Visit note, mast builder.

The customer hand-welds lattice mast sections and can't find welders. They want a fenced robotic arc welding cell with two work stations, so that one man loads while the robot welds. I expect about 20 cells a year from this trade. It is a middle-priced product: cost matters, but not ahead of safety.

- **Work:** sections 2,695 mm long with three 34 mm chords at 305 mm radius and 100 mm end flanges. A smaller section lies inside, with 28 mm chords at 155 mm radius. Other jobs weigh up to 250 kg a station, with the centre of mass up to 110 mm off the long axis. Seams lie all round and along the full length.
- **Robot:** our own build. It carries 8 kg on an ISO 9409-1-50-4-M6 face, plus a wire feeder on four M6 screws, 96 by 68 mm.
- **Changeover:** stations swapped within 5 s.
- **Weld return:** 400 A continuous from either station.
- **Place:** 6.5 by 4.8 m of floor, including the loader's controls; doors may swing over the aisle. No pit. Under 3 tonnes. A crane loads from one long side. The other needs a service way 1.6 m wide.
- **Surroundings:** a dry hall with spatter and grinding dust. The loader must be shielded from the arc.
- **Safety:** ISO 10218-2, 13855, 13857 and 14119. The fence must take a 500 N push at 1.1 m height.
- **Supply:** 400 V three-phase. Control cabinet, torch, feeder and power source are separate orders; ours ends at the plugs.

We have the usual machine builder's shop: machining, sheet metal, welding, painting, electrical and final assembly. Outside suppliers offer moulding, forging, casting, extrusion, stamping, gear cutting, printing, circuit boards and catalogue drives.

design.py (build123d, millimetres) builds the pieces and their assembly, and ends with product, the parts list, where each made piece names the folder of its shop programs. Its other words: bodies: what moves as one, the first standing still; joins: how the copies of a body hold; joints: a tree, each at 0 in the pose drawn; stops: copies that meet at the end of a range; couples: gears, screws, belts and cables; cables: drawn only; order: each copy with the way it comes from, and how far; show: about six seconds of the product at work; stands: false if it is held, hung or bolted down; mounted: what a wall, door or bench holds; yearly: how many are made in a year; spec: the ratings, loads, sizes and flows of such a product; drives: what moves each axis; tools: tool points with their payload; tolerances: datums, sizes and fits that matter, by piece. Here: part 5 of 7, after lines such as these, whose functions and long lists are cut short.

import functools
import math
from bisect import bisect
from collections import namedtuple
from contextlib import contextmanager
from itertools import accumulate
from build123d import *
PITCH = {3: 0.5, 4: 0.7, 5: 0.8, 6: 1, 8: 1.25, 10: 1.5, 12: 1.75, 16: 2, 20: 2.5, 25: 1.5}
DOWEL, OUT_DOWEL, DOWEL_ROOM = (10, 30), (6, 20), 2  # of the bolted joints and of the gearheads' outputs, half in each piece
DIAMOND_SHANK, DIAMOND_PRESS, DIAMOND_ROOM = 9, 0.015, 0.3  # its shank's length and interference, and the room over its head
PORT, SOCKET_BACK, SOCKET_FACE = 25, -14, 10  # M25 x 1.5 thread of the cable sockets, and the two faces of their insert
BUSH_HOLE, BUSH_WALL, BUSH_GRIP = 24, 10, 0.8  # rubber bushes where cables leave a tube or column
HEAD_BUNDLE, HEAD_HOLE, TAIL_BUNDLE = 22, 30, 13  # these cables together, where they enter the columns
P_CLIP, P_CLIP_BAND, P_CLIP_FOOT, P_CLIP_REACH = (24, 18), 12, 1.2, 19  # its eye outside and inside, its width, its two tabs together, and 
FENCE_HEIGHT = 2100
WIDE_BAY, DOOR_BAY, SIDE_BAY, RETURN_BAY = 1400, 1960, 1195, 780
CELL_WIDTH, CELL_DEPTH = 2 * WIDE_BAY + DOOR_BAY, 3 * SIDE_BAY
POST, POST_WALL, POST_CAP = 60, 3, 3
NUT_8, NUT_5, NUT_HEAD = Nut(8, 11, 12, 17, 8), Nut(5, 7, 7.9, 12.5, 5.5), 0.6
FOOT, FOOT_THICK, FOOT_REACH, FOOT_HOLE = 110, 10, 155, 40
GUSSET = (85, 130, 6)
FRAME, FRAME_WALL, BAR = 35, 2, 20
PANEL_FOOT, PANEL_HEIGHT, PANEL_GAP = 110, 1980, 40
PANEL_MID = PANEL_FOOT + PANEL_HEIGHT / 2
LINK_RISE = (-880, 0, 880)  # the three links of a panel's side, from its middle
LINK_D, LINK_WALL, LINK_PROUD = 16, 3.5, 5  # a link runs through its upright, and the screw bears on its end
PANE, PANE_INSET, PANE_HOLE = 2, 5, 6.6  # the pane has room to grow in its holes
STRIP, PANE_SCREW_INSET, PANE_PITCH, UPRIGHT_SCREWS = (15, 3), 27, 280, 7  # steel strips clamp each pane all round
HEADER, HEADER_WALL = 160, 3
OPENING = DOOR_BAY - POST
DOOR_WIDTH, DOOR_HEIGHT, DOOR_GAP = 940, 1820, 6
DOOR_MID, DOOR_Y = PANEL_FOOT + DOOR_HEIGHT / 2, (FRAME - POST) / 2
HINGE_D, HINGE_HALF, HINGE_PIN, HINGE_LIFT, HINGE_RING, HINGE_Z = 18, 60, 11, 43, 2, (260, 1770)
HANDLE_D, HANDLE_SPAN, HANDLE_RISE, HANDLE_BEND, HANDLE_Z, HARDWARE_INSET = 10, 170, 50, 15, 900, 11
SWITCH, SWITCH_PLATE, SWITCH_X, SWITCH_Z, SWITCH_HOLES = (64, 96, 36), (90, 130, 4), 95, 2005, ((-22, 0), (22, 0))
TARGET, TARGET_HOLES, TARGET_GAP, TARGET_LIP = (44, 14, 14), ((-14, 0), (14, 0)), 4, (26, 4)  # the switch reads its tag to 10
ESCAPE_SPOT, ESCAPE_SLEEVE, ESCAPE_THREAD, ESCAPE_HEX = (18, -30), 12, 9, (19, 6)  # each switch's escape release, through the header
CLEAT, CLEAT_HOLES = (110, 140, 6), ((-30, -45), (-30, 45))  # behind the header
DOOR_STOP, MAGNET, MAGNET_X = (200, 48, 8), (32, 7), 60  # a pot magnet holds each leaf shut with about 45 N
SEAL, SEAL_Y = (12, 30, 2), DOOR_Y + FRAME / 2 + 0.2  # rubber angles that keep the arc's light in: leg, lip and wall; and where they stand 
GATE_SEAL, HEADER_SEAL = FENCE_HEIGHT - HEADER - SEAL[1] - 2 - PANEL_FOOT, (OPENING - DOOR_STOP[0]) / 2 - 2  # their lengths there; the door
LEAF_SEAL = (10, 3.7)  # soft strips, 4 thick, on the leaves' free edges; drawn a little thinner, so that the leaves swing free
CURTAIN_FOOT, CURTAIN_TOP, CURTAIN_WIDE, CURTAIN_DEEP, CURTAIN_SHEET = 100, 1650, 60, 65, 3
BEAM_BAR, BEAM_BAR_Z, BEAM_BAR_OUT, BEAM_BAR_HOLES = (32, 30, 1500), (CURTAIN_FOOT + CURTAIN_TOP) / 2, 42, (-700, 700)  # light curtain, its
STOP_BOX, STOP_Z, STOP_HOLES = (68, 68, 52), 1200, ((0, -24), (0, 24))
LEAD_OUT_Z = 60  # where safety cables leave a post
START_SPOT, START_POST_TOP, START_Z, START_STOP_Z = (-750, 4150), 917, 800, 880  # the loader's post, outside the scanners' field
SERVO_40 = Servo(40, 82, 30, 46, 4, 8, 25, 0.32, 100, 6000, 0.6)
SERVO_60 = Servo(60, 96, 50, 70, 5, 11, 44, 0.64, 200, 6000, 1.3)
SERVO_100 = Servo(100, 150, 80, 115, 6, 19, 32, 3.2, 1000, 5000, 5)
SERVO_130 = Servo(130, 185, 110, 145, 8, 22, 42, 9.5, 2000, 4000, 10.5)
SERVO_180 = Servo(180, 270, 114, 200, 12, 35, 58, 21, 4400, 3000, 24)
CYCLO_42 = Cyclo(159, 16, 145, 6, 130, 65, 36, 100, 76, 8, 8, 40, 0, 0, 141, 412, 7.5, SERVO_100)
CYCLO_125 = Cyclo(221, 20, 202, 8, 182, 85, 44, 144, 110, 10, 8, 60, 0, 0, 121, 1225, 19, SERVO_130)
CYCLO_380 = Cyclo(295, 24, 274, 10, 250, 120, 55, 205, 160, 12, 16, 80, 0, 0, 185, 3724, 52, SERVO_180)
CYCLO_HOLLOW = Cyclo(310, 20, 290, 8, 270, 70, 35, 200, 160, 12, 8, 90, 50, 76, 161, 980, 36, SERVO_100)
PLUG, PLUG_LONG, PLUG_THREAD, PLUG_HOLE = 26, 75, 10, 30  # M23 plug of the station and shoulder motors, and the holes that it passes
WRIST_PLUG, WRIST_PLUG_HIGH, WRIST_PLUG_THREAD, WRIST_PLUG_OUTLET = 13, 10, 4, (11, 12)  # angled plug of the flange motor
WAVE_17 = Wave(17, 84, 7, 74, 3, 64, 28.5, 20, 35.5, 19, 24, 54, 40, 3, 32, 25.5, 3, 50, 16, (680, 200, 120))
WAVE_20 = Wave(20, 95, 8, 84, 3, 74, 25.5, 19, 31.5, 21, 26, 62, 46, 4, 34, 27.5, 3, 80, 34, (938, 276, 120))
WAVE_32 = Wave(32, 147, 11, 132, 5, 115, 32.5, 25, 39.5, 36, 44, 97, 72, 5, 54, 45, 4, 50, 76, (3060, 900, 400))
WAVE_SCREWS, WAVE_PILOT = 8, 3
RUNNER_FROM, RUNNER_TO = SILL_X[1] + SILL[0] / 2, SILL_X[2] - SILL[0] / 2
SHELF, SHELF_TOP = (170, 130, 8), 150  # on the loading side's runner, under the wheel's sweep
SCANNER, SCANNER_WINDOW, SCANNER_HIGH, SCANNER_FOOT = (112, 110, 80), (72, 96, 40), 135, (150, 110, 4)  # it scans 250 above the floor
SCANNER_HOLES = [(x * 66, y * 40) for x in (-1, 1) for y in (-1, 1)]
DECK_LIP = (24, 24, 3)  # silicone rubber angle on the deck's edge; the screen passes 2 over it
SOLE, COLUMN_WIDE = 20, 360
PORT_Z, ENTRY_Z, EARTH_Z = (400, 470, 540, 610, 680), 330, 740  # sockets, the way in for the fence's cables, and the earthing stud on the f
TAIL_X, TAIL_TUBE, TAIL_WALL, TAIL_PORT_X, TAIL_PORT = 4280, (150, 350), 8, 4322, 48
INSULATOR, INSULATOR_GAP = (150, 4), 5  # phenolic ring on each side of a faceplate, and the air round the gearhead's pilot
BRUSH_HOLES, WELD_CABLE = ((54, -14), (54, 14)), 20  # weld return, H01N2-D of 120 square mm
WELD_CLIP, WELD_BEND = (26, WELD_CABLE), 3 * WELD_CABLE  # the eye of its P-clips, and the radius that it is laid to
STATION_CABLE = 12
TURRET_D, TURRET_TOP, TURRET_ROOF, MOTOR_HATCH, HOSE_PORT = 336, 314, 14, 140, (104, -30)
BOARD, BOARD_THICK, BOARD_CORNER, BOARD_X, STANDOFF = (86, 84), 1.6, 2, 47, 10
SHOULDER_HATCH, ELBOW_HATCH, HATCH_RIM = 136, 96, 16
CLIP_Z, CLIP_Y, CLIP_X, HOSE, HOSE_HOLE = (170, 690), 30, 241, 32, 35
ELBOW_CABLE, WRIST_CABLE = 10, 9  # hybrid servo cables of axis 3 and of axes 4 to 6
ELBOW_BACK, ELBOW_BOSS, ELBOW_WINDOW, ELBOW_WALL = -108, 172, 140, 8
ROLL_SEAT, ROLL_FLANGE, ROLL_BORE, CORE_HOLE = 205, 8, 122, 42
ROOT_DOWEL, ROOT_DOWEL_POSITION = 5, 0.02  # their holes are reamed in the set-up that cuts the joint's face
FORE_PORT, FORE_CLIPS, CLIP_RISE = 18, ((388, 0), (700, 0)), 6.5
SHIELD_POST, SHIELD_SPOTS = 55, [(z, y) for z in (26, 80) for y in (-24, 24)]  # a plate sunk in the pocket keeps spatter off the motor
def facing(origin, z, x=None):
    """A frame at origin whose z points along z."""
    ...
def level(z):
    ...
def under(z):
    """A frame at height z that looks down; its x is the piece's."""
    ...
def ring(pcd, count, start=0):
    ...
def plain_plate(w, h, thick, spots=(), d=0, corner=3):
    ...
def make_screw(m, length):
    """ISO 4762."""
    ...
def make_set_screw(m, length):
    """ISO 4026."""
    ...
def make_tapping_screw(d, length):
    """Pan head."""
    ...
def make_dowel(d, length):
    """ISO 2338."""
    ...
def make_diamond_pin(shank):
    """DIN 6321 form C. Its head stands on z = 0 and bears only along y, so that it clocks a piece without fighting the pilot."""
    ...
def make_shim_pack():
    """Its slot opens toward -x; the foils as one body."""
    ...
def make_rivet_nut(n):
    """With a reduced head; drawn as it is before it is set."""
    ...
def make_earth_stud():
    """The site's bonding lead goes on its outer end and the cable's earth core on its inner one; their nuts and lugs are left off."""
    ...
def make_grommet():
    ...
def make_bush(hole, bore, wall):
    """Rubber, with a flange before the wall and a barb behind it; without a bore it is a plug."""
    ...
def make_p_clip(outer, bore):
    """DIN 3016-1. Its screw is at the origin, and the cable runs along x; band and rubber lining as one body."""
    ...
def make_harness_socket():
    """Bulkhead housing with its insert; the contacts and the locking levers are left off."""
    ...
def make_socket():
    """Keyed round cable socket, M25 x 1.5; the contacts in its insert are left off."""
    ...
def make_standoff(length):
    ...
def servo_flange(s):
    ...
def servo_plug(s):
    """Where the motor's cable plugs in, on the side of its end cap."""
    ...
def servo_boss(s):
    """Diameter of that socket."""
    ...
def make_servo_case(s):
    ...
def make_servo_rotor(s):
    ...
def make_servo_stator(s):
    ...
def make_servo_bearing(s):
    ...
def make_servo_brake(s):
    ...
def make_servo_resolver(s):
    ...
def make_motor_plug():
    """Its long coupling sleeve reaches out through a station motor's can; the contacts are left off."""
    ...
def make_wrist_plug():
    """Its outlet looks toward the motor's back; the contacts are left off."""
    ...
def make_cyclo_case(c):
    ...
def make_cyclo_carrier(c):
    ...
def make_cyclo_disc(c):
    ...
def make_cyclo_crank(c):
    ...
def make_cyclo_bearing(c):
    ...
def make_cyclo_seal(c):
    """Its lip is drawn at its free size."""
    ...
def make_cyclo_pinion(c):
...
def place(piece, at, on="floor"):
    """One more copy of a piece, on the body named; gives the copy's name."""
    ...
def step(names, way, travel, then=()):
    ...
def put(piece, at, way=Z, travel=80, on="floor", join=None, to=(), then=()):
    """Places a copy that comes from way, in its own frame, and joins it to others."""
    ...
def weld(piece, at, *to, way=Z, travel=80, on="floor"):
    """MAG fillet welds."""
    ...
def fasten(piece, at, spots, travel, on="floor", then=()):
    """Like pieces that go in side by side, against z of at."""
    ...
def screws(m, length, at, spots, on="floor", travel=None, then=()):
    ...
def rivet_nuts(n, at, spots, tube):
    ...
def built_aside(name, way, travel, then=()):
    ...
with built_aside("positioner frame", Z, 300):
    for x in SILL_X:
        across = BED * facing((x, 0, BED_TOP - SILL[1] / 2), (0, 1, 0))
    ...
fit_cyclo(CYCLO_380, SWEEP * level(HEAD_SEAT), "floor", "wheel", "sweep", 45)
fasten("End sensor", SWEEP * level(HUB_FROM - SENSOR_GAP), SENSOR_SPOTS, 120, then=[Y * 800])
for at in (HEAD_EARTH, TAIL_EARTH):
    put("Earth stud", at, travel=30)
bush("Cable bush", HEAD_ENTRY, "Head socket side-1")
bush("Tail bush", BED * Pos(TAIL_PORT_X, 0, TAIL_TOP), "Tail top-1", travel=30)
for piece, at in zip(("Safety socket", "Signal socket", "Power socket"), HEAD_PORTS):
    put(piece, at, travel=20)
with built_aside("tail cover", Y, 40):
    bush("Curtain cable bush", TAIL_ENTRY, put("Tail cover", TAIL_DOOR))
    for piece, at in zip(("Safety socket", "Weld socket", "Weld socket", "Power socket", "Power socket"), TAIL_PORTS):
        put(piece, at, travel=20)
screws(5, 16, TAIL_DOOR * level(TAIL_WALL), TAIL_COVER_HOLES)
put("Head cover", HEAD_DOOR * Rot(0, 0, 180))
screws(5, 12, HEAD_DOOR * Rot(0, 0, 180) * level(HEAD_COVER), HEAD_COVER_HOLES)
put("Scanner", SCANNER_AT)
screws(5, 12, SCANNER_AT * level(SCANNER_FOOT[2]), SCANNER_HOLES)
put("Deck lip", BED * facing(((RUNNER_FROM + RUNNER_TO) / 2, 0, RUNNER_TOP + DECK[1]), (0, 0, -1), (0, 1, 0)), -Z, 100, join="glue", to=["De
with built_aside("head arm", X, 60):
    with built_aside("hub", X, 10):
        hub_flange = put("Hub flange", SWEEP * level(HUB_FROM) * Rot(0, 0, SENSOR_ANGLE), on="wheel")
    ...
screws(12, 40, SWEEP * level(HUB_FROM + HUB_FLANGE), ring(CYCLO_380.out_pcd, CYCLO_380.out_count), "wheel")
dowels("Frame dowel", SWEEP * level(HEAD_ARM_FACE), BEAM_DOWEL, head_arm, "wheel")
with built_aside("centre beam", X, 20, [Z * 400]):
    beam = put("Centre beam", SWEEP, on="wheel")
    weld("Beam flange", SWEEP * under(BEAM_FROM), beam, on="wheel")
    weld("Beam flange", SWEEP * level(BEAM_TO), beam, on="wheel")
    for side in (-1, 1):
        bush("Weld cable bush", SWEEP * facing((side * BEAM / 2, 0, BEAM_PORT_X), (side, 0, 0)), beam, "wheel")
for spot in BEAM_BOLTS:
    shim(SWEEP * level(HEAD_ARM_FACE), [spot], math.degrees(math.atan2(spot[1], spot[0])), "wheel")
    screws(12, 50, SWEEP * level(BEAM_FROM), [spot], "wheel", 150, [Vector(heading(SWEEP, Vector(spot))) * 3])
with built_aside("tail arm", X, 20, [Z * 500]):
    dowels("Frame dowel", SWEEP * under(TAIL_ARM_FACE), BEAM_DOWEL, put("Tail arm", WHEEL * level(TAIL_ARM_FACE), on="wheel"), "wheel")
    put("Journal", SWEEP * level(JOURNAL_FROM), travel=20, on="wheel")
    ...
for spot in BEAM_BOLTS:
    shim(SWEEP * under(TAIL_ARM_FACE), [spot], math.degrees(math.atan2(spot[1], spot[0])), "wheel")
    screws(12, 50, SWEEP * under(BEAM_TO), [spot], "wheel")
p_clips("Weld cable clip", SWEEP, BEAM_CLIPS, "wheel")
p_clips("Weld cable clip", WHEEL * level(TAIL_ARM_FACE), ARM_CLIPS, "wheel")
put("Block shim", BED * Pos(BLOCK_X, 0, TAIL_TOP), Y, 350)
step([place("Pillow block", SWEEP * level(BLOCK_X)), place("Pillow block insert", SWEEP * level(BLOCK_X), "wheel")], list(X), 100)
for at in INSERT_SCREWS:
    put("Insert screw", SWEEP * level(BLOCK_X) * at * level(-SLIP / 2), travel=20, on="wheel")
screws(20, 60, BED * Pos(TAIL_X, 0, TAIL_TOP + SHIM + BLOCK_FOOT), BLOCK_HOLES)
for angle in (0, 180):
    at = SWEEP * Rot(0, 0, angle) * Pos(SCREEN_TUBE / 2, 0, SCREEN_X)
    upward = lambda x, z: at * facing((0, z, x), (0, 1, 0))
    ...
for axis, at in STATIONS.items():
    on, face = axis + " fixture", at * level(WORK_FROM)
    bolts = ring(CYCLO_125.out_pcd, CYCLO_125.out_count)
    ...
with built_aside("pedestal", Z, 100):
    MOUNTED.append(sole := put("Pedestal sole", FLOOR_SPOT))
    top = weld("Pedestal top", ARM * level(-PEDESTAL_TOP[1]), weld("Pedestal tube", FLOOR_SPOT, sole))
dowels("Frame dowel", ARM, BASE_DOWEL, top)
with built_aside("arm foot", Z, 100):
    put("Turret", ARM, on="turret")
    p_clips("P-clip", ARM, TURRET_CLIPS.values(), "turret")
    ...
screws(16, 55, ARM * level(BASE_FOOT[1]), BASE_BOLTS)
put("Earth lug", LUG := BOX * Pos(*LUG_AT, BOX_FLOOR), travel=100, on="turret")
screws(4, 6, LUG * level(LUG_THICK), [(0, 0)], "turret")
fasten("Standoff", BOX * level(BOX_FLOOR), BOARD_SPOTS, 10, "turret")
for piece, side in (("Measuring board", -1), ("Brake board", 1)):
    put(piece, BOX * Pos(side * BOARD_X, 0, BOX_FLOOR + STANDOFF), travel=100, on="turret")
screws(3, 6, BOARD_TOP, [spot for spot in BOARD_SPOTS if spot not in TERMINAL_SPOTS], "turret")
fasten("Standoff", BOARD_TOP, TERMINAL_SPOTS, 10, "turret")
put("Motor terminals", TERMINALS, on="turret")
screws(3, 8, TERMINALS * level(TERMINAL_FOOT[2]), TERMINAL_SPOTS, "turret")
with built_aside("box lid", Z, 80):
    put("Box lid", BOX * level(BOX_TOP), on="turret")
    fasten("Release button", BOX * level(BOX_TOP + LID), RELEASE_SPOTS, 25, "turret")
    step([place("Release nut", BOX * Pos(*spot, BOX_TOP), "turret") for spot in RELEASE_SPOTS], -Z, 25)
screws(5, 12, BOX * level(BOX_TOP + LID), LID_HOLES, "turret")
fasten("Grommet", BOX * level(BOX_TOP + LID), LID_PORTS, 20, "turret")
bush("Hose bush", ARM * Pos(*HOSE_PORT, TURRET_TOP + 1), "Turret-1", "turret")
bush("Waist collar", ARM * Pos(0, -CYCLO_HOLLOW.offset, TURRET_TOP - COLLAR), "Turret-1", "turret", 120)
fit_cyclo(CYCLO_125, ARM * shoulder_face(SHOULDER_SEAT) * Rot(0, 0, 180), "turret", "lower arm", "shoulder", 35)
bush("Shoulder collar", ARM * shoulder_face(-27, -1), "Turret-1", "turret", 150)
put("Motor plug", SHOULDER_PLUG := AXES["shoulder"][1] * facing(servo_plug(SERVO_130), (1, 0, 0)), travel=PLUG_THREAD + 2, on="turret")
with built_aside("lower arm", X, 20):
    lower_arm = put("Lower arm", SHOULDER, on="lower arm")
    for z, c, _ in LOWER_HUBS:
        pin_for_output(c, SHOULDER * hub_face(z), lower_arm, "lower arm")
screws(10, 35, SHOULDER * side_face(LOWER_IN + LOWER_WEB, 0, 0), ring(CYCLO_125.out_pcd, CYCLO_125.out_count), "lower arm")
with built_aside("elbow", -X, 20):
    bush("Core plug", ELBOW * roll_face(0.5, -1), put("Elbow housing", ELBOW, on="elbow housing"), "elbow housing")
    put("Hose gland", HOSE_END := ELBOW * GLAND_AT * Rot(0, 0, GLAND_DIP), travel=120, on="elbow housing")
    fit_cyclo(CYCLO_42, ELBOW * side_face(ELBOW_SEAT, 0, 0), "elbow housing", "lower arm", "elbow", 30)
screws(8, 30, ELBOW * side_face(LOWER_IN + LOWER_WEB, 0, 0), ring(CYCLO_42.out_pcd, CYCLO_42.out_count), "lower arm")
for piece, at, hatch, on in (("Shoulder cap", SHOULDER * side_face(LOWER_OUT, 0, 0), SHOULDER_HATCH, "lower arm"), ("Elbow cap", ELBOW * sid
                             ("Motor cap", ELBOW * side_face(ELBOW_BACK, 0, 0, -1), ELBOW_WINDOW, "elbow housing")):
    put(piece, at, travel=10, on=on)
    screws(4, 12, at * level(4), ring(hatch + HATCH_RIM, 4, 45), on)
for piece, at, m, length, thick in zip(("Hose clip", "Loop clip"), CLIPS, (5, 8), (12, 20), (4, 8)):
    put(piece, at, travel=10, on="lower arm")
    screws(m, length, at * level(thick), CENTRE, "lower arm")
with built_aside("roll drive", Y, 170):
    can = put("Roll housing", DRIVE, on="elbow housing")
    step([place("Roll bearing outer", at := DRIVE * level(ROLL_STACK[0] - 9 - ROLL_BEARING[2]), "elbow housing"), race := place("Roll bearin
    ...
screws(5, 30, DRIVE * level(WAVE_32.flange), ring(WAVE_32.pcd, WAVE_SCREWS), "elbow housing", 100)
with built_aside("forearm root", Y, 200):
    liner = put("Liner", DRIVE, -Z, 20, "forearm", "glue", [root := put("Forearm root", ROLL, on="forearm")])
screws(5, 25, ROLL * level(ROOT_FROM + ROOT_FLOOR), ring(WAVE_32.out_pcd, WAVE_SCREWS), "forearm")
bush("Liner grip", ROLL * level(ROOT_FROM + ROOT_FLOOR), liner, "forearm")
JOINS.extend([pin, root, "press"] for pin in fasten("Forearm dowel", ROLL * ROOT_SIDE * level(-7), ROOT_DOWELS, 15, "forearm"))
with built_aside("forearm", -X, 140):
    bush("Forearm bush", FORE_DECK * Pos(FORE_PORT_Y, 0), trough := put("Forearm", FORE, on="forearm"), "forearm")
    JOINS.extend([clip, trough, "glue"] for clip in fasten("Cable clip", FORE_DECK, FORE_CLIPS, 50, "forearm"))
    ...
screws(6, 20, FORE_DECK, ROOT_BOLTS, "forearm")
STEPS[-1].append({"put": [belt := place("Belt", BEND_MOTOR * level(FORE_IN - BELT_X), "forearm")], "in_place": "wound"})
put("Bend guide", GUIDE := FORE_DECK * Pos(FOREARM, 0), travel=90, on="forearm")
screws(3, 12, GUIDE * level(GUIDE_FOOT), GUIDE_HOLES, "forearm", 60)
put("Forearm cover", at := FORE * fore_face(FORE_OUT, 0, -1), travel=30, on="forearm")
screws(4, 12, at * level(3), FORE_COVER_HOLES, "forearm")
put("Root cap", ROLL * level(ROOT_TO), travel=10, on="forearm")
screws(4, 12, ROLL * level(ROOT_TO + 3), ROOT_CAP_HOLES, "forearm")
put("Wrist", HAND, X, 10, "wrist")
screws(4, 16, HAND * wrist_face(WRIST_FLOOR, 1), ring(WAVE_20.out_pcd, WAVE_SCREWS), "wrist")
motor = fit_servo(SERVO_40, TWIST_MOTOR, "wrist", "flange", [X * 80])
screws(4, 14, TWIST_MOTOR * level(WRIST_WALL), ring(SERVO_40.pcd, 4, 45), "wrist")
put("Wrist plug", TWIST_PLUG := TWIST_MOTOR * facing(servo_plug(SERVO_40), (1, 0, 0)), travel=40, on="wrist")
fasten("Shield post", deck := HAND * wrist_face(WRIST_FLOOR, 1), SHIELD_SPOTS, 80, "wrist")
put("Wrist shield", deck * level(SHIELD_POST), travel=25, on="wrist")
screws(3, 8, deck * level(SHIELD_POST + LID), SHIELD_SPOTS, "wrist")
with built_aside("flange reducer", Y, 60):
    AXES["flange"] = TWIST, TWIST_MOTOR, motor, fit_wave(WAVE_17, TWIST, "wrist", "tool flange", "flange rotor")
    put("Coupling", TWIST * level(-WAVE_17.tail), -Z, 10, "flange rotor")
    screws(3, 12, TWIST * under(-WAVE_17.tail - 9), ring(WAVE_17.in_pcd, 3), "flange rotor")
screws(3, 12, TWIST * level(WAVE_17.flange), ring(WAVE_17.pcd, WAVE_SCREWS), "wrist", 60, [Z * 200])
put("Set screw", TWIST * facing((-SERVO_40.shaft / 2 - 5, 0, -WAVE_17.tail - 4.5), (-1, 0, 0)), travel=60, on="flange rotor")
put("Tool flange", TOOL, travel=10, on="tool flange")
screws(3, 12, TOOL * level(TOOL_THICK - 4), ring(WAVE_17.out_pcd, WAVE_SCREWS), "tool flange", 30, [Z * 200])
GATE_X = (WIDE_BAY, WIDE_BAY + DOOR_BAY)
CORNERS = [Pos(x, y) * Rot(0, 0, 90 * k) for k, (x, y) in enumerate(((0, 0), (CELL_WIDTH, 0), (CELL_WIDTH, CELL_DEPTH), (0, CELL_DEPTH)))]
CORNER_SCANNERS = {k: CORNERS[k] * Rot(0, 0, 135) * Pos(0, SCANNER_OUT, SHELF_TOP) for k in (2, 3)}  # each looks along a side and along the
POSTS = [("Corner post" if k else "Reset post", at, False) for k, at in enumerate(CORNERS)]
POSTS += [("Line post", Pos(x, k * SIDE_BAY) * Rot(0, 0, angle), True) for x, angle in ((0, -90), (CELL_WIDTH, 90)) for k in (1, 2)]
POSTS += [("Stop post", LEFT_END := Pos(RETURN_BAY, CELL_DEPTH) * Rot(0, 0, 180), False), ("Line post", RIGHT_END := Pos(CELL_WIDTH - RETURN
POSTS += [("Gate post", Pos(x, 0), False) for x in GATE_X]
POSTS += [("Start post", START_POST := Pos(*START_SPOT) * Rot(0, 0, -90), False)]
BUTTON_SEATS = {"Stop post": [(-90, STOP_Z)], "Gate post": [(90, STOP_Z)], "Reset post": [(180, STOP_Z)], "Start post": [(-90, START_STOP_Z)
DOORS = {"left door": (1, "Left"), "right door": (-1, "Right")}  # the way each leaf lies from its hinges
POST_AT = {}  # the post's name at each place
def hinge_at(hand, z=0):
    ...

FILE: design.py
for k, (piece, at, braced) in enumerate(POSTS):
    with built_aside(f"post {k + 1}", Z, 100):
        MOUNTED.append(foot := put("Long foot" if braced else "Post foot", at))
        post = POST_AT[tuple(point(at)[:2])] = weld(piece, at, foot)
        weld("Post cap", at * level(START_POST_TOP if piece == "Start post" else POST_TOP), post)
        if k in CORNER_SCANNERS:
            weld("Corner shelf", CORNER_SCANNERS[k] * level(-SHELF[2]), post, way=Y)
        seats = [(post_face(angle, PANEL_MID), LINK_RISE) for angle in (0, 90 if k < len(CORNERS) else 180) if piece != "Start post"]
        if piece == "Gate post":
            seats = [seats[at.position.X < CELL_WIDTH / 2], (post_face(90, FENCE_HEIGHT - HEADER / 2), [z for _, z in CLEAT_HOLES])]
        for face, rises in seats:
            rivet_nuts(NUT_8, at * face, [(0, z) for z in rises], post)
        for angle, z in BUTTON_SEATS.get(piece, ()):
            rivet_nuts(NUT_5, at * post_face(angle, z), STOP_HOLES, post)
        if piece in BUTTON_SEATS:
            put("Grommet", at * post_face(90, LEAD_OUT_Z), travel=20)
        if braced:
            weld("Gusset", at * facing((-GUSSET[2] / 2, POST / 2, FOOT_THICK), (1, 0, 0)), foot, post, way=X)
        if piece == "Gate post":
            hand, side = DOORS["left door" if at.position.X < CELL_WIDTH / 2 else "right door"]
            for z in HINGE_Z:
                weld(f"{side} hinge pin", hinge_at(hand, z), post, way=-Y)
                put("Hinge ring", hinge_at(hand, z), travel=50)


def build_frame(at, width, height, upright, rail, bar, on):
    """Welds a frame round at; gives its left and right uprights."""
    sides = [at * Rot(0, angle, 0) * Pos((size - FRAME) / 2, 0, 0) for angle, size in ((180, width), (90, height), (0, width), (-90, height))]
    tubes = [put(upright, sides[0], on=on)]
    tubes.append(weld(rail, sides[1], tubes[0], way=X, on=on))
    tubes.append(weld(upright, sides[2], tubes[1], way=X, on=on))
    tubes.append(weld(rail, sides[3], tubes[0], tubes[2], way=X, on=on))
    if bar:
        weld(bar, at * Pos(0, (BAR - FRAME) / 2, FRAME - height / 2), tubes[1], tubes[3], way=Y, on=on)
    return tubes[::2]


def glaze(kind, upright, at, width, height, on):
    face = at * facing((0, -FRAME / 2, 0), (0, -1, 0))
    put(f"{kind} pane", face, on=on)
    for piece, angle, across in ((f"{upright} strip", 0, width), (f"{kind} rail strip", 90, height)):
        fasten(piece, face * level(PANE) * Rot(0, 0, angle), ring(across - 2 * PANE_SCREW_INSET, 2), 20, on)
    fasten("Pane screw", face * level(PANE + STRIP[1]), pane_holes(width, height), 20, on)


BAYS = [("Wide", WIDE_BAY, Pos(x, 0)) for x in (WIDE_BAY / 2, CELL_WIDTH - WIDE_BAY / 2)]
BAYS += [("Side", SIDE_BAY, Pos(x, (k + 0.5) * SIDE_BAY) * Rot(0, 0, angle)) for x, angle in ((0, -90), (CELL_WIDTH, 90)) for k in range(3)]
BAYS += [("Return", RETURN_BAY, Pos(x, CELL_DEPTH) * Rot(0, 0, 180)) for x in (RETURN_BAY / 2, CELL_WIDTH - RETURN_BAY / 2)]
for k, (kind, bay, at) in enumerate(BAYS):
    at, width = at * level(PANEL_MID), panel_width(bay)
    edges = [at * facing((side * width / 2, 0, 0), (side, 0, 0)) for side in (-1, 1)]
    with built_aside(f"panel {k + 1}", heading(at, -Y), 100):
        tubes = build_frame(at, width, PANEL_HEIGHT, "Panel upright", f"{kind} rail", kind != "Return" and "Panel bar", "floor")
        for edge, tube in zip(edges, tubes):
            JOINS.extend([link, tube, "weld"] for link in fasten("Panel link", edge, [(0, z) for z in LINK_RISE], 45))
        glaze(kind, "Upright", at, width, PANEL_HEIGHT, "floor")
    for edge in edges:
        screws(8, 100, edge * under(-FRAME - LINK_PROUD), [(0, z) for z in LINK_RISE], travel=160, then=[Vector(heading(at, Y)) * 80, Z * FENCE_HEIGHT])
        put("Post seal", edge * Pos(-FRAME / 2 - PANE - SEAL[2], 0, PANEL_GAP), -X, 30, join="glue", to=[POST_AT[tuple(point(edge, 0, 0, PANEL_GAP + POST / 2)[:2])]])

TARGETS, FREE_EDGES = {}, []
for door, (hand, side) in DOORS.items():
    at = Pos(CELL_WIDTH / 2 - hand * (OPENING / 2 - DOOR_GAP - DOOR_WIDTH / 2), DOOR_Y, DOOR_MID)
    outside = at * facing((0, -FRAME / 2, 0), (0, -1, 0))
    with built_aside(door, Z, HINGE_LIFT + 5, [X * hand * 7, Y * -300]):
        tubes = build_frame(at, DOOR_WIDTH, DOOR_HEIGHT, "Door stile", "Door rail", "Door bar", door)
        for z in HINGE_Z:
            weld(f"{side} hinge eye", hinge_at(hand, z), tubes[hand < 0], way=-Y, on=door)
        weld("Handle", outside * Pos(hand * (DOOR_WIDTH / 2 - HARDWARE_INSET), HANDLE_Z - DOOR_MID) * Rot(0, 0, 90), tubes[hand > 0], on=door)
        glaze("Door", "Stile", at, DOOR_WIDTH, DOOR_HEIGHT, door)
    TARGETS[door] = outside * Pos(-hand * TARGET_ALONG, DOOR_HEIGHT / 2 - HARDWARE_INSET)
    FREE_EDGES.append((at * facing((hand * DOOR_WIDTH / 2, 0, 0), (hand, 0, 0)), door, tubes[hand > 0]))
for edge, door, stile in FREE_EDGES:  # once both leaves hang
    put("Leaf seal", edge * Pos(-8, 0), -X, 60, door, "glue", [stile])

# A leaf swings out until its handle lies on the pane beside it
HANDLE_FROM_HINGE = Vector(DOOR_GAP / 2 + DOOR_WIDTH - HARDWARE_INSET, HANDLE_RISE - HINGE_D / 2)
HANDLE_ROOM = (POST + HINGE_D - FRAME - HANDLE_D) / 2 - PANE
DOOR_SWING = round(180 + math.degrees(math.asin(HANDLE_ROOM / HANDLE_FROM_HINGE.length) - math.atan2(HANDLE_FROM_HINGE.Y, HANDLE_FROM_HINGE.X)), 3)

LINTEL = Pos(CELL_WIDTH / 2, NUT_HEAD, FENCE_HEIGHT - HEADER / 2)
CLEATS = [LINTEL * Pos(side * OPENING / 2, POST / 2) * facing((0, 0, 0), (0, 1, 0), (-side, 0, 0)) for side in (-1, 1)]
with built_aside("header", Y, 100):
    header = put("Header", LINTEL * Rot(0, -90, 0))
    for at in CLEATS:
        weld("Header cleat", at, header)
    weld("Door stop", jamb := LINTEL * facing((0, DOOR_Y + FRAME / 2 + MAGNET[1] - NUT_HEAD, -(HEADER + DOOR_STOP[1]) / 2), (0, 1, 0)), header)
    fasten("Door magnet", jamb * under(0), MAGNET_SPOTS, 15)
    for side in (-1, 1):
        put("Header seal", facing((CELL_WIDTH / 2 + side * (OPENING + DOOR_STOP[0]) / 4, SEAL_Y, FENCE_HEIGHT - HEADER), (0, 0, 1), (0, 1, 0)), -Z, 40, join="glue", to=[header])
for at in CLEATS:
    screws(8, 25, at * level(CLEAT[2]), CLEAT_HOLES)
for x, side in zip(GATE_X, (1, -1)):
    put("Gate seal", facing((x + side * POST / 2, SEAL_Y, PANEL_FOOT + GATE_SEAL / 2), (-side, 0, 0)), X, 40, join="glue", to=[POST_AT[x, 0]])

SWITCHES = [Pos(CELL_WIDTH / 2 + side * SWITCH_X, NUT_HEAD - POST / 2, SWITCH_Z) * facing((0, 0, 0), (0, -1, 0)) for side in (-1, 1)]
for at, (door, target) in zip(SWITCHES, TARGETS.items()):
    rivet_nuts(NUT_5, at, SWITCH_HOLES, header)
    put("Switch plate", at)
    put("Switch target", target, on=door)
    fasten("Target screw", target * level(TARGET[2]), TARGET_HOLES, 24, door)
    step([place("Door switch", back := at * level(SWITCH_PLATE[2])), place("Door bolt", back * BOLT_AT, door + " bolt")], list(Z), 20, [Y * -60])
    screws(5, 45, back * level(SWITCH[2] - 8), SWITCH_HOLES)
    inside = at * Pos(*ESCAPE_SPOT) * under(-POST)
    step([place("Escape sleeve", inside), place("Escape button", inside, door + " escape")], list(Y), 80)

CURTAINS = [LEFT_END * Rot(0, 0, 180) * Pos(POST / 2 + NUT_HEAD, 0), RIGHT_END * Pos(POST / 2 + NUT_HEAD, 0)]
for piece, at in zip(("Curtain sender", "Curtain receiver"), CURTAINS):
    put("Curtain housing", at, X)
    screws(8, 20, at * facing((CURTAIN_SHEET, 0, PANEL_MID), (1, 0, 0)), [(0, z) for z in LINK_RISE[:2]])
    put(piece, bar := at * Pos(BEAM_BAR_OUT, CURTAIN_SHEET - CURTAIN_WIDE / 2, BEAM_BAR_Z), X)
    screws(5, 12, bar * facing((0, -CURTAIN_SHEET, 0), (0, -1, 0)), [(0, z) for z in BEAM_BAR_HOLES])
for at in CORNER_SCANNERS.values():
    put("Scanner", at, Y, 150)
    screws(5, 12, at * level(SCANNER_FOOT[2]), SCANNER_HOLES)
STOP, RESET, START_STOP, START = [at * post_face(*face) * level(NUT_HEAD) for piece, at in (("Stop post", LEFT_END), ("Reset post", CORNERS[0]), ("Start post", START_POST)) for face in BUTTON_SEATS[piece]]
GATE_STOPS = [Pos(x, 0) * post_face(90, STOP_Z) * level(NUT_HEAD) for x in GATE_X]
for piece, at in (("Start station", START), ("Reset station", RESET), *(("Stop button", at) for at in (STOP, *GATE_STOPS, START_STOP))):
    put(piece, at)
    screws(5, 20, at * level(6), STOP_HOLES, travel=120, then=[Z * FENCE_HEIGHT])


def copies(name, piece):
    return [at * piece for at in PLACES[name]]


if __name__ == "__main__":
    assembly = Compound(children=[
        *copies("Sill", make_sill()),  # Sill
        *copies("Sill cap", make_sill_cap()),  # Sill cap
        *copies("Floor pad", make_floor_pad()),  # Floor pad
        *copies("Head sole", make_head_sole()),  # Head sole
        *copies("Runner", make_runner()),  # Runner
        *copies("Deck rail", make_deck_rail()),  # Deck rail
        *copies("Deck", make_deck()),  # Deck
        *copies("Deck lip", make_seal(*DECK_LIP, RUNNER_TO - RUNNER_FROM - 12)),  # Deck lip
        *copies("Scanner shelf", make_scanner_shelf()),  # Scanner shelf
        *copies("Scanner", make_scanner()),  # Scanner
        *copies("Head plate", make_head_plate()),  # Head plate
        *copies("Head side", make_head_side()),  # Head side
        *copies("Head socket side", make_head_side(PORT_Z)),  # Head socket side
        *copies("Head top", make_head_top()),  # Head top
        *copies("Tail sole", make_tail_sole()),  # Tail sole
        *copies("Tail column", make_tail_column()),  # Tail column
        *copies("Tail top", make_tail_top()),  # Tail top
        *copies("Tail cover", make_tail_cover()),  # Tail cover
        *copies("Block shim", make_block_shim()),  # Block shim
        *copies("Gearhead 295 pinion", make_cyclo_pinion(CYCLO_380)),  # Gearhead 295 pinion
        *copies("Gearhead 295 carrier", make_cyclo_carrier(CYCLO_380)),  # Gearhead 295 carrier
        *copies("Gearhead 295 case", make_cyclo_case(CYCLO_380)),  # Gearhead 295 case
        *copies("Gearhead 295 seal", make_cyclo_seal(CYCLO_380)),  # Gearhead 295 seal
        *copies("Gearhead 295 bearing", make_cyclo_bearing(CYCLO_380)),  # Gearhead 295 bearing
        *copies("Gearhead 295 disc", make_cyclo_disc(CYCLO_380)),  # Gearhead 295 disc
        *copies("Gearhead 295 crank", make_cyclo_crank(CYCLO_380)),  # Gearhead 295 crank
        *copies("Servo 180 stator", make_servo_stator(SERVO_180)),  # Servo 180 stator
        *copies("Servo 180 rotor", make_servo_rotor(SERVO_180)),  # Servo 180 rotor
        *copies("Servo 180 case", make_servo_case(SERVO_180)),  # Servo 180 case
        *copies("Servo 180 brake", make_servo_brake(SERVO_180)),  # Servo 180 brake
        *copies("Servo 180 resolver", make_servo_resolver(SERVO_180)),  # Servo 180 resolver
        *copies("Servo 180 bearing", make_servo_bearing(SERVO_180)),  # Servo 180 bearing
        *copies("End sensor", make_end_sensor()),  # End sensor
        *copies("Cable bush", make_bush(HEAD_HOLE, HEAD_BUNDLE, BUSH_WALL)),  # Cable bush
        *copies("Earth stud", make_earth_stud()),  # Earth stud
        *copies("Curtain cable bush", make_bush(BUSH_HOLE, TAIL_BUNDLE, BUSH_WALL)),  # Curtain cable bush
        *copies("Tail bush", make_bush(TAIL_PORT, 42, SOLE)),  # Tail bush
        *copies("Safety socket", make_socket()),  # Safety socket
        *copies("Signal socket", make_socket()),  # Signal socket
        *copies("Power socket", make_socket()),  # Power socket
        *copies("Weld socket", make_socket()),  # Weld socket
        *copies("Head cover", make_head_cover()),  # Head cover
        *copies("Hub flange", make_hub_flange()),  # Hub flange
        *copies("Hub tube", make_hub_tube()),  # Hub tube
        *copies("Head arm", make_head_arm()),  # Head arm
        *copies("Hub bush", make_bush(PLUG_HOLE, STATION_CABLE, BUSH_WALL)),  # Hub bush
        *copies("Output dowel", make_diamond_pin(DIAMOND_SHANK)),  # Output dowel
        *copies("Insulating dowel", make_diamond_pin(DIAMOND_SHANK + INSULATOR[1])),  # Insulating dowel
        *copies("Frame dowel", make_dowel(*DOWEL)),  # Frame dowel
        *copies("Gearhead 221 pinion", make_cyclo_pinion(CYCLO_125)),  # Gearhead 221 pinion
        *copies("Gearhead 221 carrier", make_cyclo_carrier(CYCLO_125)),  # Gearhead 221 carrier
        *copies("Gearhead 221 case", make_cyclo_case(CYCLO_125)),  # Gearhead 221 case
        *copies("Gearhead 221 seal", make_cyclo_seal(CYCLO_125)),  # Gearhead 221 seal
        *copies("Gearhead 221 bearing", make_cyclo_bearing(CYCLO_125)),  # Gearhead 221 bearing
        *copies("Gearhead 221 disc", make_cyclo_disc(CYCLO_125)),  # Gearhead 221 disc
        *copies("Gearhead 221 crank", make_cyclo_crank(CYCLO_125)),  # Gearhead 221 crank
        *copies("Servo 130 stator", make_servo_stator(SERVO_130)),  # Servo 130 stator
        *copies("Servo 130 rotor", make_servo_rotor(SERVO_130)),  # Servo 130 rotor
        *copies("Servo 130 case", make_servo_case(SERVO_130)),  # Servo 130 case
        *copies("Servo 130 brake", make_servo_brake(SERVO_130)),  # Servo 130 brake
        *copies("Servo 130 resolver", make_servo_resolver(SERVO_130)),  # Servo 130 resolver
        *copies("Servo 130 bearing", make_servo_bearing(SERVO_130)),  # Servo 130 bearing
        *copies("Can flange", make_can_flange()),  # Can flange
        *copies("Can tube", make_can_tube()),  # Can tube
        *copies("Can end", make_can_end()),  # Can end
        *copies("Can bush", make_bush(PLUG_HOLE, PLUG, BUSH_WALL)),  # Can bush
        *copies("Motor plug", make_motor_plug()),  # Motor plug
        *copies("Centre beam", make_centre_beam()),  # Centre beam
        *copies("Beam flange", make_beam_flange()),  # Beam flange
        *copies("Shim pack", make_shim_pack()),  # Shim pack
        *copies("Weld cable bush", make_bush(BUSH_HOLE, WELD_CABLE, BUSH_WALL)),  # Weld cable bush
        *copies("Weld cable clip", make_p_clip(*WELD_CLIP)),  # Weld cable clip
        *copies("Tail arm", make_tail_arm()),  # Tail arm
        *copies("Journal", make_journal()),  # Journal
        *copies("Tail bearing outer", make_tail_bearing_outer()),  # Tail bearing outer
        *copies("Tail bearing inner", make_tail_bearing_inner()),  # Tail bearing inner
        *copies("Tail cap", make_tail_cap()),  # Tail cap
        *copies("Weld brush", make_weld_brush()),  # Weld brush
        *copies("Tail shaft", make_tail_shaft()),  # Tail shaft
        *copies("Tail sleeve", make_tail_sleeve()),  # Tail sleeve
        *copies("Pillow block", make_pillow_block()),  # Pillow block
        *copies("Pillow block insert", make_pillow_insert()),  # Pillow block insert
        *copies("Insert screw", make_set_screw(10, 12)),  # Insert screw
        *copies("Screen foot", make_screen_foot()),  # Screen foot
        *copies("Screen rib", make_screen_rib()),  # Screen rib
        *copies("Screen rail", make_screen_rail()),  # Screen rail
        *copies("Screen end", make_screen_end()),  # Screen end
        *copies("Screen sheet", make_screen_sheet(-1)),  # Screen sheet
        *copies("Screen tail sheet", make_screen_sheet(1)),  # Screen tail sheet
        *copies("Screen cover", make_screen_cover(-1)),  # Screen cover
        *copies("Screen tail cover", make_screen_cover(1)),  # Screen tail cover
        *copies("Faceplate", make_faceplate()),  # Faceplate
        *copies("Insulator", make_insulator()),  # Insulator
        *copies("Clamp ring", make_clamp_ring()),  # Clamp ring
        *copies("Screw sleeve", make_screw_sleeve()),  # Screw sleeve
        *copies("Washer M10", make_washer()),  # Washer M10
        *copies("Spine", make_spine()),  # Spine
        *copies("Spine foot", make_spine_foot()),  # Spine foot
        *copies("Crank", make_crank()),  # Crank
        *copies("Rib", make_rib()),  # Rib
        *copies("Fixture dowel", make_dowel(*DOWEL)),  # Fixture dowel
        *copies("Mast section", make_mast()),  # Mast section
        *copies("Strap", make_strap()),  # Strap
        *copies("Strap pin", make_dowel(*OUT_DOWEL)),  # Strap pin
        *copies("Lever insert", make_clamping_lever_insert()),  # Lever insert
        *copies("Clamping lever", make_clamping_lever_lever()),  # Clamping lever
        *copies("Pedestal sole", make_pedestal_sole()),  # Pedestal sole
        *copies("Pedestal tube", make_pedestal_tube()),  # Pedestal tube
        *copies("Pedestal top", make_pedestal_top()),  # Pedestal top
        *copies("Turret", make_turret()),  # Turret
        *copies("Gearhead 310 pinion", make_cyclo_pinion(CYCLO_HOLLOW)),  # Gearhead 310 pinion
        *copies("Gearhead 310 carrier", make_cyclo_carrier(CYCLO_HOLLOW)),  # Gearhead 310 carrier
        *copies("Gearhead 310 case", make_cyclo_case(CYCLO_HOLLOW)),  # Gearhead 310 case
        *copies("Gearhead 310 seal", make_cyclo_seal(CYCLO_HOLLOW)),  # Gearhead 310 seal
        *copies("Gearhead 310 bearing", make_cyclo_bearing(CYCLO_HOLLOW)),  # Gearhead 310 bearing
        *copies("Gearhead 310 disc", make_cyclo_disc(CYCLO_HOLLOW)),  # Gearhead 310 disc
        *copies("Gearhead 310 crank", make_cyclo_crank(CYCLO_HOLLOW)),  # Gearhead 310 crank
        *copies("Gearhead 310 centre gear", make_cyclo_centre_gear(CYCLO_HOLLOW)),  # Gearhead 310 centre gear
        *copies("Servo 100 stator", make_servo_stator(SERVO_100)),  # Servo 100 stator
        *copies("Servo 100 rotor", make_servo_rotor(SERVO_100)),  # Servo 100 rotor
        *copies("Servo 100 case", make_servo_case(SERVO_100)),  # Servo 100 case
        *copies("Servo 100 brake", make_servo_brake(SERVO_100)),  # Servo 100 brake
        *copies("Servo 100 resolver", make_servo_resolver(SERVO_100)),  # Servo 100 resolver
        *copies("Servo 100 bearing", make_servo_bearing(SERVO_100)),  # Servo 100 bearing
        *copies("Base", make_base()),  # Base
        *copies("Harness socket", make_harness_socket()),  # Harness socket
        *copies("Earth lug", make_earth_lug()),  # Earth lug
        *copies("Standoff", make_standoff(STANDOFF)),  # Standoff
        *copies("Measuring board", make_board()),  # Measuring board
        *copies("Brake board", make_board()),  # Brake board
        *copies("Motor terminals", make_motor_terminals()),  # Motor terminals
        *copies("Box lid", make_box_lid()),  # Box lid
        *copies("Release button", make_release_button()),  # Release button
        *copies("Release nut", make_release_nut()),  # Release nut
        *copies("Grommet", make_grommet()),  # Grommet

        *copies("Hose bush", make_bush(HOSE_HOLE, HOSE, TURRET_ROOF + 1)),  # Hose bush
        *copies("Waist collar", make_collar(MOTOR_HATCH, SERVO_100.side - 2)),  # Waist collar
        *copies("Shoulder collar", make_collar(CYCLO_125.body + 2, SERVO_130.side - 2)),  # Shoulder collar
        *copies("Lower arm", make_lower_arm()),  # Lower arm
        *copies("Elbow housing", make_elbow_housing()),  # Elbow housing
        *copies("Core plug", make_bush(CORE_HOLE + 3, 0, ELBOW_WALL)),  # Core plug
        *copies("Gearhead 159 pinion", make_cyclo_pinion(CYCLO_42)),  # Gearhead 159 pinion
        *copies("Gearhead 159 carrier", make_cyclo_carrier(CYCLO_42)),  # Gearhead 159 carrier
        *copies("Gearhead 159 case", make_cyclo_case(CYCLO_42)),  # Gearhead 159 case
        *copies("Gearhead 159 seal", make_cyclo_seal(CYCLO_42)),  # Gearhead 159 seal
        *copies("Gearhead 159 bearing", make_cyclo_bearing(CYCLO_42)),  # Gearhead 159 bearing
        *copies("Gearhead 159 disc", make_cyclo_disc(CYCLO_42)),  # Gearhead 159 disc
        *copies("Gearhead 159 crank", make_cyclo_crank(CYCLO_42)),  # Gearhead 159 crank
        *copies("Shoulder cap", make_cap(SHOULDER_HATCH)),  # Shoulder cap
        *copies("Elbow cap", make_cap(ELBOW_HATCH)),  # Elbow cap
        *copies("Motor cap", make_cap(ELBOW_WINDOW)),  # Motor cap
        *copies("Hose clip", make_hose_clip()),  # Hose clip
        *copies("Loop clip", make_loop_clip()),  # Loop clip
        *copies("Hose gland", make_hose_gland()),  # Hose gland
        *copies("Roll housing", make_roll_housing()),  # Roll housing
        *copies("Roll bearing outer", make_roll_bearing_outer()),  # Roll bearing outer
        *copies("Roll bearing inner", make_roll_bearing_inner()),  # Roll bearing inner
        *copies("Roll stator", make_roll_stator()),  # Roll stator
        *copies("Strain wave 32 input", make_wave_input(WAVE_32)),  # Strain wave 32 input
        *copies("Strain wave 32 output", make_wave_output(WAVE_32)),  # Strain wave 32 output
        *copies("Strain wave 32 case", make_wave_case(WAVE_32)),  # Strain wave 32 case
        *copies("Roll shaft", make_roll_shaft()),  # Roll shaft
        *copies("Roll rotor", make_roll_rotor()),  # Roll rotor
        *copies("Roll brake", make_roll_brake()),  # Roll brake
        *copies("Roll brake disc", make_roll_brake_disc()),  # Roll brake disc
        *copies("Encoder ring", make_encoder_ring()),  # Encoder ring
        *copies("Encoder reader", make_encoder_reader()),  # Encoder reader
        *copies("Roll junction", make_roll_junction()),  # Roll junction
        *copies("Liner", make_liner()),  # Liner
        *copies("Liner steady", make_liner_steady()),  # Liner steady
        *copies("Forearm root", make_forearm_root()),  # Forearm root
        *copies("Liner grip", make_liner_grip()),  # Liner grip
        *copies("Forearm dowel", make_dowel(ROOT_DOWEL, 16)),  # Forearm dowel
        *copies("Forearm", make_forearm()),  # Forearm
        *copies("Forearm bush", make_bush(FORE_PORT, WRIST_CABLE, BUSH_WALL)),  # Forearm bush
        *copies("Cable clip", make_cable_clip()),  # Cable clip
        *copies("P-clip", make_p_clip(*P_CLIP)),  # P-clip
        *copies("Servo 60 stator", make_servo_stator(SERVO_60)),  # Servo 60 stator
        *copies("Servo 60 rotor", make_servo_rotor(SERVO_60)),  # Servo 60 rotor
        *copies("Servo 60 case", make_servo_case(SERVO_60)),  # Servo 60 case
        *copies("Servo 60 brake", make_servo_brake(SERVO_60)),  # Servo 60 brake
        *copies("Servo 60 resolver", make_servo_resolver(SERVO_60)),  # Servo 60 resolver
        *copies("Servo 60 bearing", make_servo_bearing(SERVO_60)),  # Servo 60 bearing
        *copies("Motor pulley", make_motor_pulley()),  # Motor pulley
        *copies("Set screw", make_set_screw(4, 5)),  # Set screw
        *copies("Strain wave 20 input", make_wave_input(WAVE_20)),  # Strain wave 20 input
        *copies("Strain wave 20 output", make_wave_output(WAVE_20)),  # Strain wave 20 output
        *copies("Strain wave 20 case", make_wave_case(WAVE_20)),  # Strain wave 20 case
        *copies("Bend pulley", make_bend_pulley()),  # Bend pulley
        *copies("Belt", make_belt()),  # Belt
        *copies("Bend guide", make_bend_guide()),  # Bend guide
        *copies("Forearm cover", make_forearm_cover()),  # Forearm cover
        *copies("Root cap", make_root_cap()),  # Root cap
        *copies("Wrist", make_wrist()),  # Wrist
        *copies("Servo 40 stator", make_servo_stator(SERVO_40)),  # Servo 40 stator
        *copies("Servo 40 rotor", make_servo_rotor(SERVO_40)),  # Servo 40 rotor
        *copies("Servo 40 case", make_servo_case(SERVO_40)),  # Servo 40 case
        *copies("Servo 40 brake", make_servo_brake(SERVO_40)),  # Servo 40 brake
        *copies("Servo 40 resolver", make_servo_resolver(SERVO_40)),  # Servo 40 resolver
        *copies("Servo 40 bearing", make_servo_bearing(SERVO_40)),  # Servo 40 bearing
        *copies("Wrist plug", make_wrist_plug()),  # Wrist plug
        *copies("Shield post", make_standoff(SHIELD_POST)),  # Shield post
        *copies("Wrist shield", make_wrist_shield()),  # Wrist shield
        *copies("Strain wave 17 input", make_wave_input(WAVE_17)),  # Strain wave 17 input
        *copies("Strain wave 17 output", make_wave_output(WAVE_17)),  # Strain wave 17 output
        *copies("Strain wave 17 case", make_wave_case(WAVE_17)),  # Strain wave 17 case
        *copies("Coupling", make_coupling()),  # Coupling
        *copies("Tool flange", make_tool_flange()),  # Tool flange
        *copies("Post foot", make_post_foot()),  # Post foot
        *copies("Corner post", make_corner_post()),  # Corner post
        *copies("Reset post", make_reset_post()),  # Reset post
        *copies("Corner shelf", make_corner_shelf()),  # Corner shelf
        *copies("Post cap", make_post_cap()),  # Post cap
        *copies("Rivet nut M8", make_rivet_nut(NUT_8)),  # Rivet nut M8
        *copies("Long foot", make_long_foot()),  # Long foot
        *copies("Line post", make_line_post()),  # Line post
        *copies("Gusset", make_gusset()),  # Gusset
        *copies("Stop post", make_stop_post()),  # Stop post
        *copies("Start post", make_start_post()),  # Start post
        *copies("Rivet nut M5", make_rivet_nut(NUT_5)),  # Rivet nut M5
        *copies("Gate post", make_gate_post()),  # Gate post
        *copies("Left hinge pin", make_hinge_pin(1)),  # Left hinge pin
        *copies("Hinge ring", make_hinge_ring()),  # Hinge ring
        *copies("Right hinge pin", make_hinge_pin(-1)),  # Right hinge pin
        *copies("Panel upright", make_panel_upright()),  # Panel upright
        *copies("Wide rail", make_panel_rail(WIDE_BAY)),  # Wide rail
        *copies("Panel bar", make_bar(PANEL_HEIGHT)),  # Panel bar
        *copies("Panel link", make_panel_link()),  # Panel link
        *copies("Post seal", make_seal(*SEAL, PANEL_HEIGHT - 2 * PANE_INSET)),  # Post seal
        *copies("Gate seal", make_seal(*SEAL, GATE_SEAL)),  # Gate seal
        *copies("Header seal", make_seal(*SEAL, HEADER_SEAL)),  # Header seal
        *copies("Leaf seal", plain_plate(LEAF_SEAL[0], DOOR_HEIGHT, LEAF_SEAL[1], corner=1)),  # Leaf seal
        *copies("Wide pane", make_pane(panel_width(WIDE_BAY), PANEL_HEIGHT)),  # Wide pane
        *copies("Upright strip", make_upright_strip(PANEL_HEIGHT)),  # Upright strip
        *copies("Wide rail strip", make_rail_strip(panel_width(WIDE_BAY))),  # Wide rail strip
        *copies("Pane screw", make_tapping_screw(4.8, 13)),  # Pane screw
        *copies("Side rail", make_panel_rail(SIDE_BAY)),  # Side rail
        *copies("Side pane", make_pane(panel_width(SIDE_BAY), PANEL_HEIGHT)),  # Side pane
        *copies("Side rail strip", make_rail_strip(panel_width(SIDE_BAY))),  # Side rail strip
        *copies("Return rail", make_panel_rail(RETURN_BAY)),  # Return rail
        *copies("Return pane", make_pane(panel_width(RETURN_BAY), PANEL_HEIGHT)),  # Return pane
        *copies("Return rail strip", make_rail_strip(panel_width(RETURN_BAY))),  # Return rail strip
        *copies("Door stile", make_door_stile()),  # Door stile
        *copies("Door rail", make_door_rail()),  # Door rail
        *copies("Door bar", make_bar(DOOR_HEIGHT)),  # Door bar
        *copies("Left hinge eye", make_hinge_eye(1)),  # Left hinge eye
        *copies("Handle", make_handle()),  # Handle
        *copies("Door pane", make_door_pane()),  # Door pane
        *copies("Stile strip", make_upright_strip(DOOR_HEIGHT)),  # Stile strip
        *copies("Door rail strip", make_rail_strip(DOOR_WIDTH)),  # Door rail strip
        *copies("Right hinge eye", make_hinge_eye(-1)),  # Right hinge eye
        *copies("Header", make_header()),  # Header
        *copies("Header cleat", make_header_cleat()),  # Header cleat
        *copies("Door stop", make_door_stop()),  # Door stop
        *copies("Door magnet", make_door_magnet()),  # Door magnet
        *copies("Switch plate", make_switch_plate()),  # Switch plate
        *copies("Door switch", make_door_switch()),  # Door switch
        *copies("Door bolt", make_door_bolt()),  # Door bolt
        *copies("Escape sleeve", make_escape_sleeve()),  # Escape sleeve
        *copies("Escape button", make_escape_button()),  # Escape button
        *copies("Switch target", make_switch_target()),  # Switch target
        *copies("Target screw", make_tapping_screw(4.2, 22)),  # Target screw
        *copies("Curtain housing", make_curtain_housing()),  # Curtain housing
        *copies("Curtain sender", make_curtain_bar()),  # Curtain sender
        *copies("Curtain receiver", make_curtain_bar()),  # Curtain receiver
        *copies("Stop button", make_stop_button()),  # Stop button
        *copies("Start station", make_start_station()),  # Start station
        *copies("Reset station", make_reset_station()),  # Reset station
        *copies("Screw M3x6", make_screw(3, 6)),  # Screw M3x6
        *copies("Screw M3x8", make_screw(3, 8)),  # Screw M3x8
        *copies("Screw M3x12", make_screw(3, 12)),  # Screw M3x12
        *copies("Screw M3x16", make_screw(3, 16)),  # Screw M3x16
        *copies("Screw M3x30", make_screw(3, 30)),  # Screw M3x30
        *copies("Screw M4x6", make_screw(4, 6)),  # Screw M4x6
        *copies("Screw M4x10", make_screw(4, 10)),  # Screw M4x10
        *copies("Screw M4x12", make_screw(4, 12)),  # Screw M4x12
        *copies("Screw M4x14", make_screw(4, 14)),  # Screw M4x14
        *copies("Screw M4x16", make_screw(4, 16)),  # Screw M4x16
        *copies("Screw M4x30", make_screw(4, 30)),  # Screw M4x30
        *copies("Screw M5x8", make_screw(5, 8)),  # Screw M5x8
        *copies("Screw M5x12", make_screw(5, 12)),  # Screw M5x12
        *copies("Screw M5x16", make_screw(5, 16)),  # Screw M5x16
        *copies("Screw M5x20", make_screw(5, 20)),  # Screw M5x20
        *copies("Screw M5x25", make_screw(5, 25)),  # Screw M5x25
        *copies("Screw M5x30", make_screw(5, 30)),  # Screw M5x30
        *copies("Screw M5x45", make_screw(5, 45)),  # Screw M5x45
        *copies("Screw M6x20", make_screw(6, 20)),  # Screw M6x20
        *copies("Screw M6x25", make_screw(6, 25)),  # Screw M6x25
        *copies("Screw M6x30", make_screw(6, 30)),  # Screw M6x30
        *copies("Screw M6x60", make_screw(6, 60)),  # Screw M6x60
        *copies("Screw M8x20", make_screw(8, 20)),  # Screw M8x20
        *copies("Screw M8x25", make_screw(8, 25)),  # Screw M8x25
        *copies("Screw M8x30", make_screw(8, 30)),  # Screw M8x30
        *copies("Screw M8x35", make_screw(8, 35)),  # Screw M8x35
        *copies("Screw M8x100", make_screw(8, 100)),  # Screw M8x100
        *copies("Screw M10x35", make_screw(10, 35)),  # Screw M10x35
        *copies("Screw M10x45", make_screw(10, 45)),  # Screw M10x45
        *copies("Screw M10x55", make_screw(10, 55)),  # Screw M10x55
        *copies("Screw M12x35", make_screw(12, 35)),  # Screw M12x35
        *copies("Screw M12x40", make_screw(12, 40)),  # Screw M12x40
        *copies("Screw M12x50", make_screw(12, 50)),  # Screw M12x50
        *copies("Screw M16x55", make_screw(16, 55)),  # Screw M16x55
        *copies("Screw M20x60", make_screw(20, 60)),  # Screw M20x60
    ])


# ================================================================ Product

STEEL = "mild steel S235"
TINTED = "#17402c plastic"  # welding-screen polycarbonate to ISO 25980; it can be seen through, but dims the arc
BLUE, WHITE, GREEN, LIGHT_GREEN, WHITE_PLASTIC = "#1d4487 paint", "#efefed paint", "#0d6e38 paint", "#1da05a paint", "#efefed plastic"


def made(folder, material, finish):
    return {"folder": folder, "material": material, "finish": finish}


def bought(what, material, finish, grams, **more):
    return {"bought": what, "material": material, "finish": finish, "grams": round(grams, 1), **more}


def thread(d, start, end, male=False, pitch=None):
    return {"male": male, "d": d, "pitch": pitch or PITCH[d], "from": list(start), "to": list(end)}


def tapped(d, at, spots, depth):
    return [thread(d, point(at, *spot, 0), point(at, *spot, -depth)) for spot in spots]


DOOR_LOCK = "coded guard-locking switch, bolt shot by spring and drawn by a 24 V 6 W solenoid actuator, two channels, 1000 N, takes an escape release in its back"
ESCAPE = "escape release actuator M12 x 1 with latching mushroom button, draws the bolt of the guard-locking switch by hand"
CLAMPING_LEVER, PUSH_BUTTON = "adjustable clamping lever M8 x 40, lever 63 mm, zinc", "panel push button 12 mm, momentary, flush, 2 A"
SOCKET_THREAD = [thread(PORT, (0, 0, 0), (0, 0, SOCKET_BACK), male=True)]


def rubber(what, grams):
    return bought(what, "rubber NBR", "black rubber", grams)


def servo_pieces(s):
    """The parts of a servo motor, each with its share of the mass."""
    what = f"AC servo motor {s.side} square, 400 V {s.watts} W, {s.torque} N m, {s.top_rpm} rpm at most, with 24 V spring brake, resolver and thermal protector"
    parts = {"case": ("aluminium", WHITE if s.side > 60 else "black paint", 0.26), "stator": ("electrical steel", "copper", 0.34), "rotor": ("steel", "bright steel", 0.2),
             "bearing": ("bearing steel", "bright steel", 0.02), "brake": ("steel", "black steel", 0.13), "resolver": ("electrical steel", "copper", 0.03)}
    pieces = {f"Servo {s.side} {part}": bought(what, material, finish, 1000 * share * s.kg) for part, (material, finish, share) in parts.items()}
    if s.side < 100:
        pieces[f"Servo {s.side} case"]["threads"] = tapped(s.m, level(0), ring(s.pcd, 4, 45), servo_flange(s))
    if s is SERVO_130:
        pieces[f"Servo {s.side} case"]["threads"] = [thread(servo_boss(s), servo_plug(s), Vector(servo_plug(s)) - X * (PLUG_THREAD + 3), male=True, pitch=1)]
    if s is SERVO_40:
        pieces[f"Servo {s.side} case"]["threads"].append(thread(servo_boss(s), servo_plug(s), Vector(servo_plug(s)) - X * (WRIST_PLUG_THREAD + 0.8), male=True, pitch=0.5))
    return pieces


def cyclo_pieces(c):
    what, s = f"cycloidal reducer {c.od}, {c.ratio} to 1, {c.rated} N m, greased and sealed" + (f", bore {c.bore}" if c.bore else ""), c.motor
    shares = {"case": 0.4, "carrier": 0.33, "disc": 0.07, "crank": 0.015, "bearing": 0.022, "seal": 0.002, "pinion": 0.002 if c.bore else 0.01, **({"centre gear": 0.018} if c.bore else {})}
    pieces = {f"Gearhead {c.od} {part}": bought(what, *{"case": ("steel", WHITE), "seal": ("rubber NBR", "black rubber")}.get(part, ("alloy steel", "bright steel")), 1000 * share * c.kg)
              for part, share in shares.items()}
    pieces[f"Gearhead {c.od} case"]["threads"] = tapped(s.m, Pos(c.offset, 0) * under(-c.depth), ring(s.pcd, 4, 45), 2 * s.m + 2)
    pieces[f"Gearhead {c.od} carrier"]["threads"] = tapped(c.out_m, level(c.out_z), ring(c.out_pcd, c.out_count), 2 * c.out_m)
    return pieces


def wave_pieces(w):
    what, name = f"strain wave reducer, hollow unit {w.size}, {w.ratio} to 1, {w.rated} N m, bore {w.bore}, with crossed roller bearing", f"Strain wave {w.size}"
    return {f"{name} case": bought(what, "alloy steel", WHITE, w.grams[0]),
            f"{name} output": bought(what, "bearing steel", "bright steel", w.grams[1], threads=tapped(w.out_m, level(w.out_z), ring(w.out_pcd, WAVE_SCREWS), 2.5 * w.out_m)),
            f"{name} input": bought(what, "alloy steel", "bright steel", w.grams[2], threads=tapped(w.in_m, under(-w.tail), ring(w.in_pcd, 3), 5.5))}


PIECES = {
    "Line post": made("line_post", STEEL, BLUE),
    "Corner post": made("corner_post", STEEL, BLUE),
    "Gate post": made("gate_post", STEEL, BLUE),
    "Stop post": made("stop_post", STEEL, BLUE),
    "Reset post": made("reset_post", STEEL, BLUE),
    "Start post": made("start_post", STEEL, BLUE),
    "Corner shelf": made("corner_shelf", STEEL, BLUE),
    "Post cap": made("post_cap", STEEL, BLUE),
    "Post foot": made("post_foot", STEEL, BLUE),
    "Long foot": made("long_foot", STEEL, BLUE),
    "Gusset": made("gusset", STEEL, BLUE),
    "Panel upright": made("panel_upright", STEEL, BLUE),
    "Panel link": made("panel_link", STEEL, BLUE),
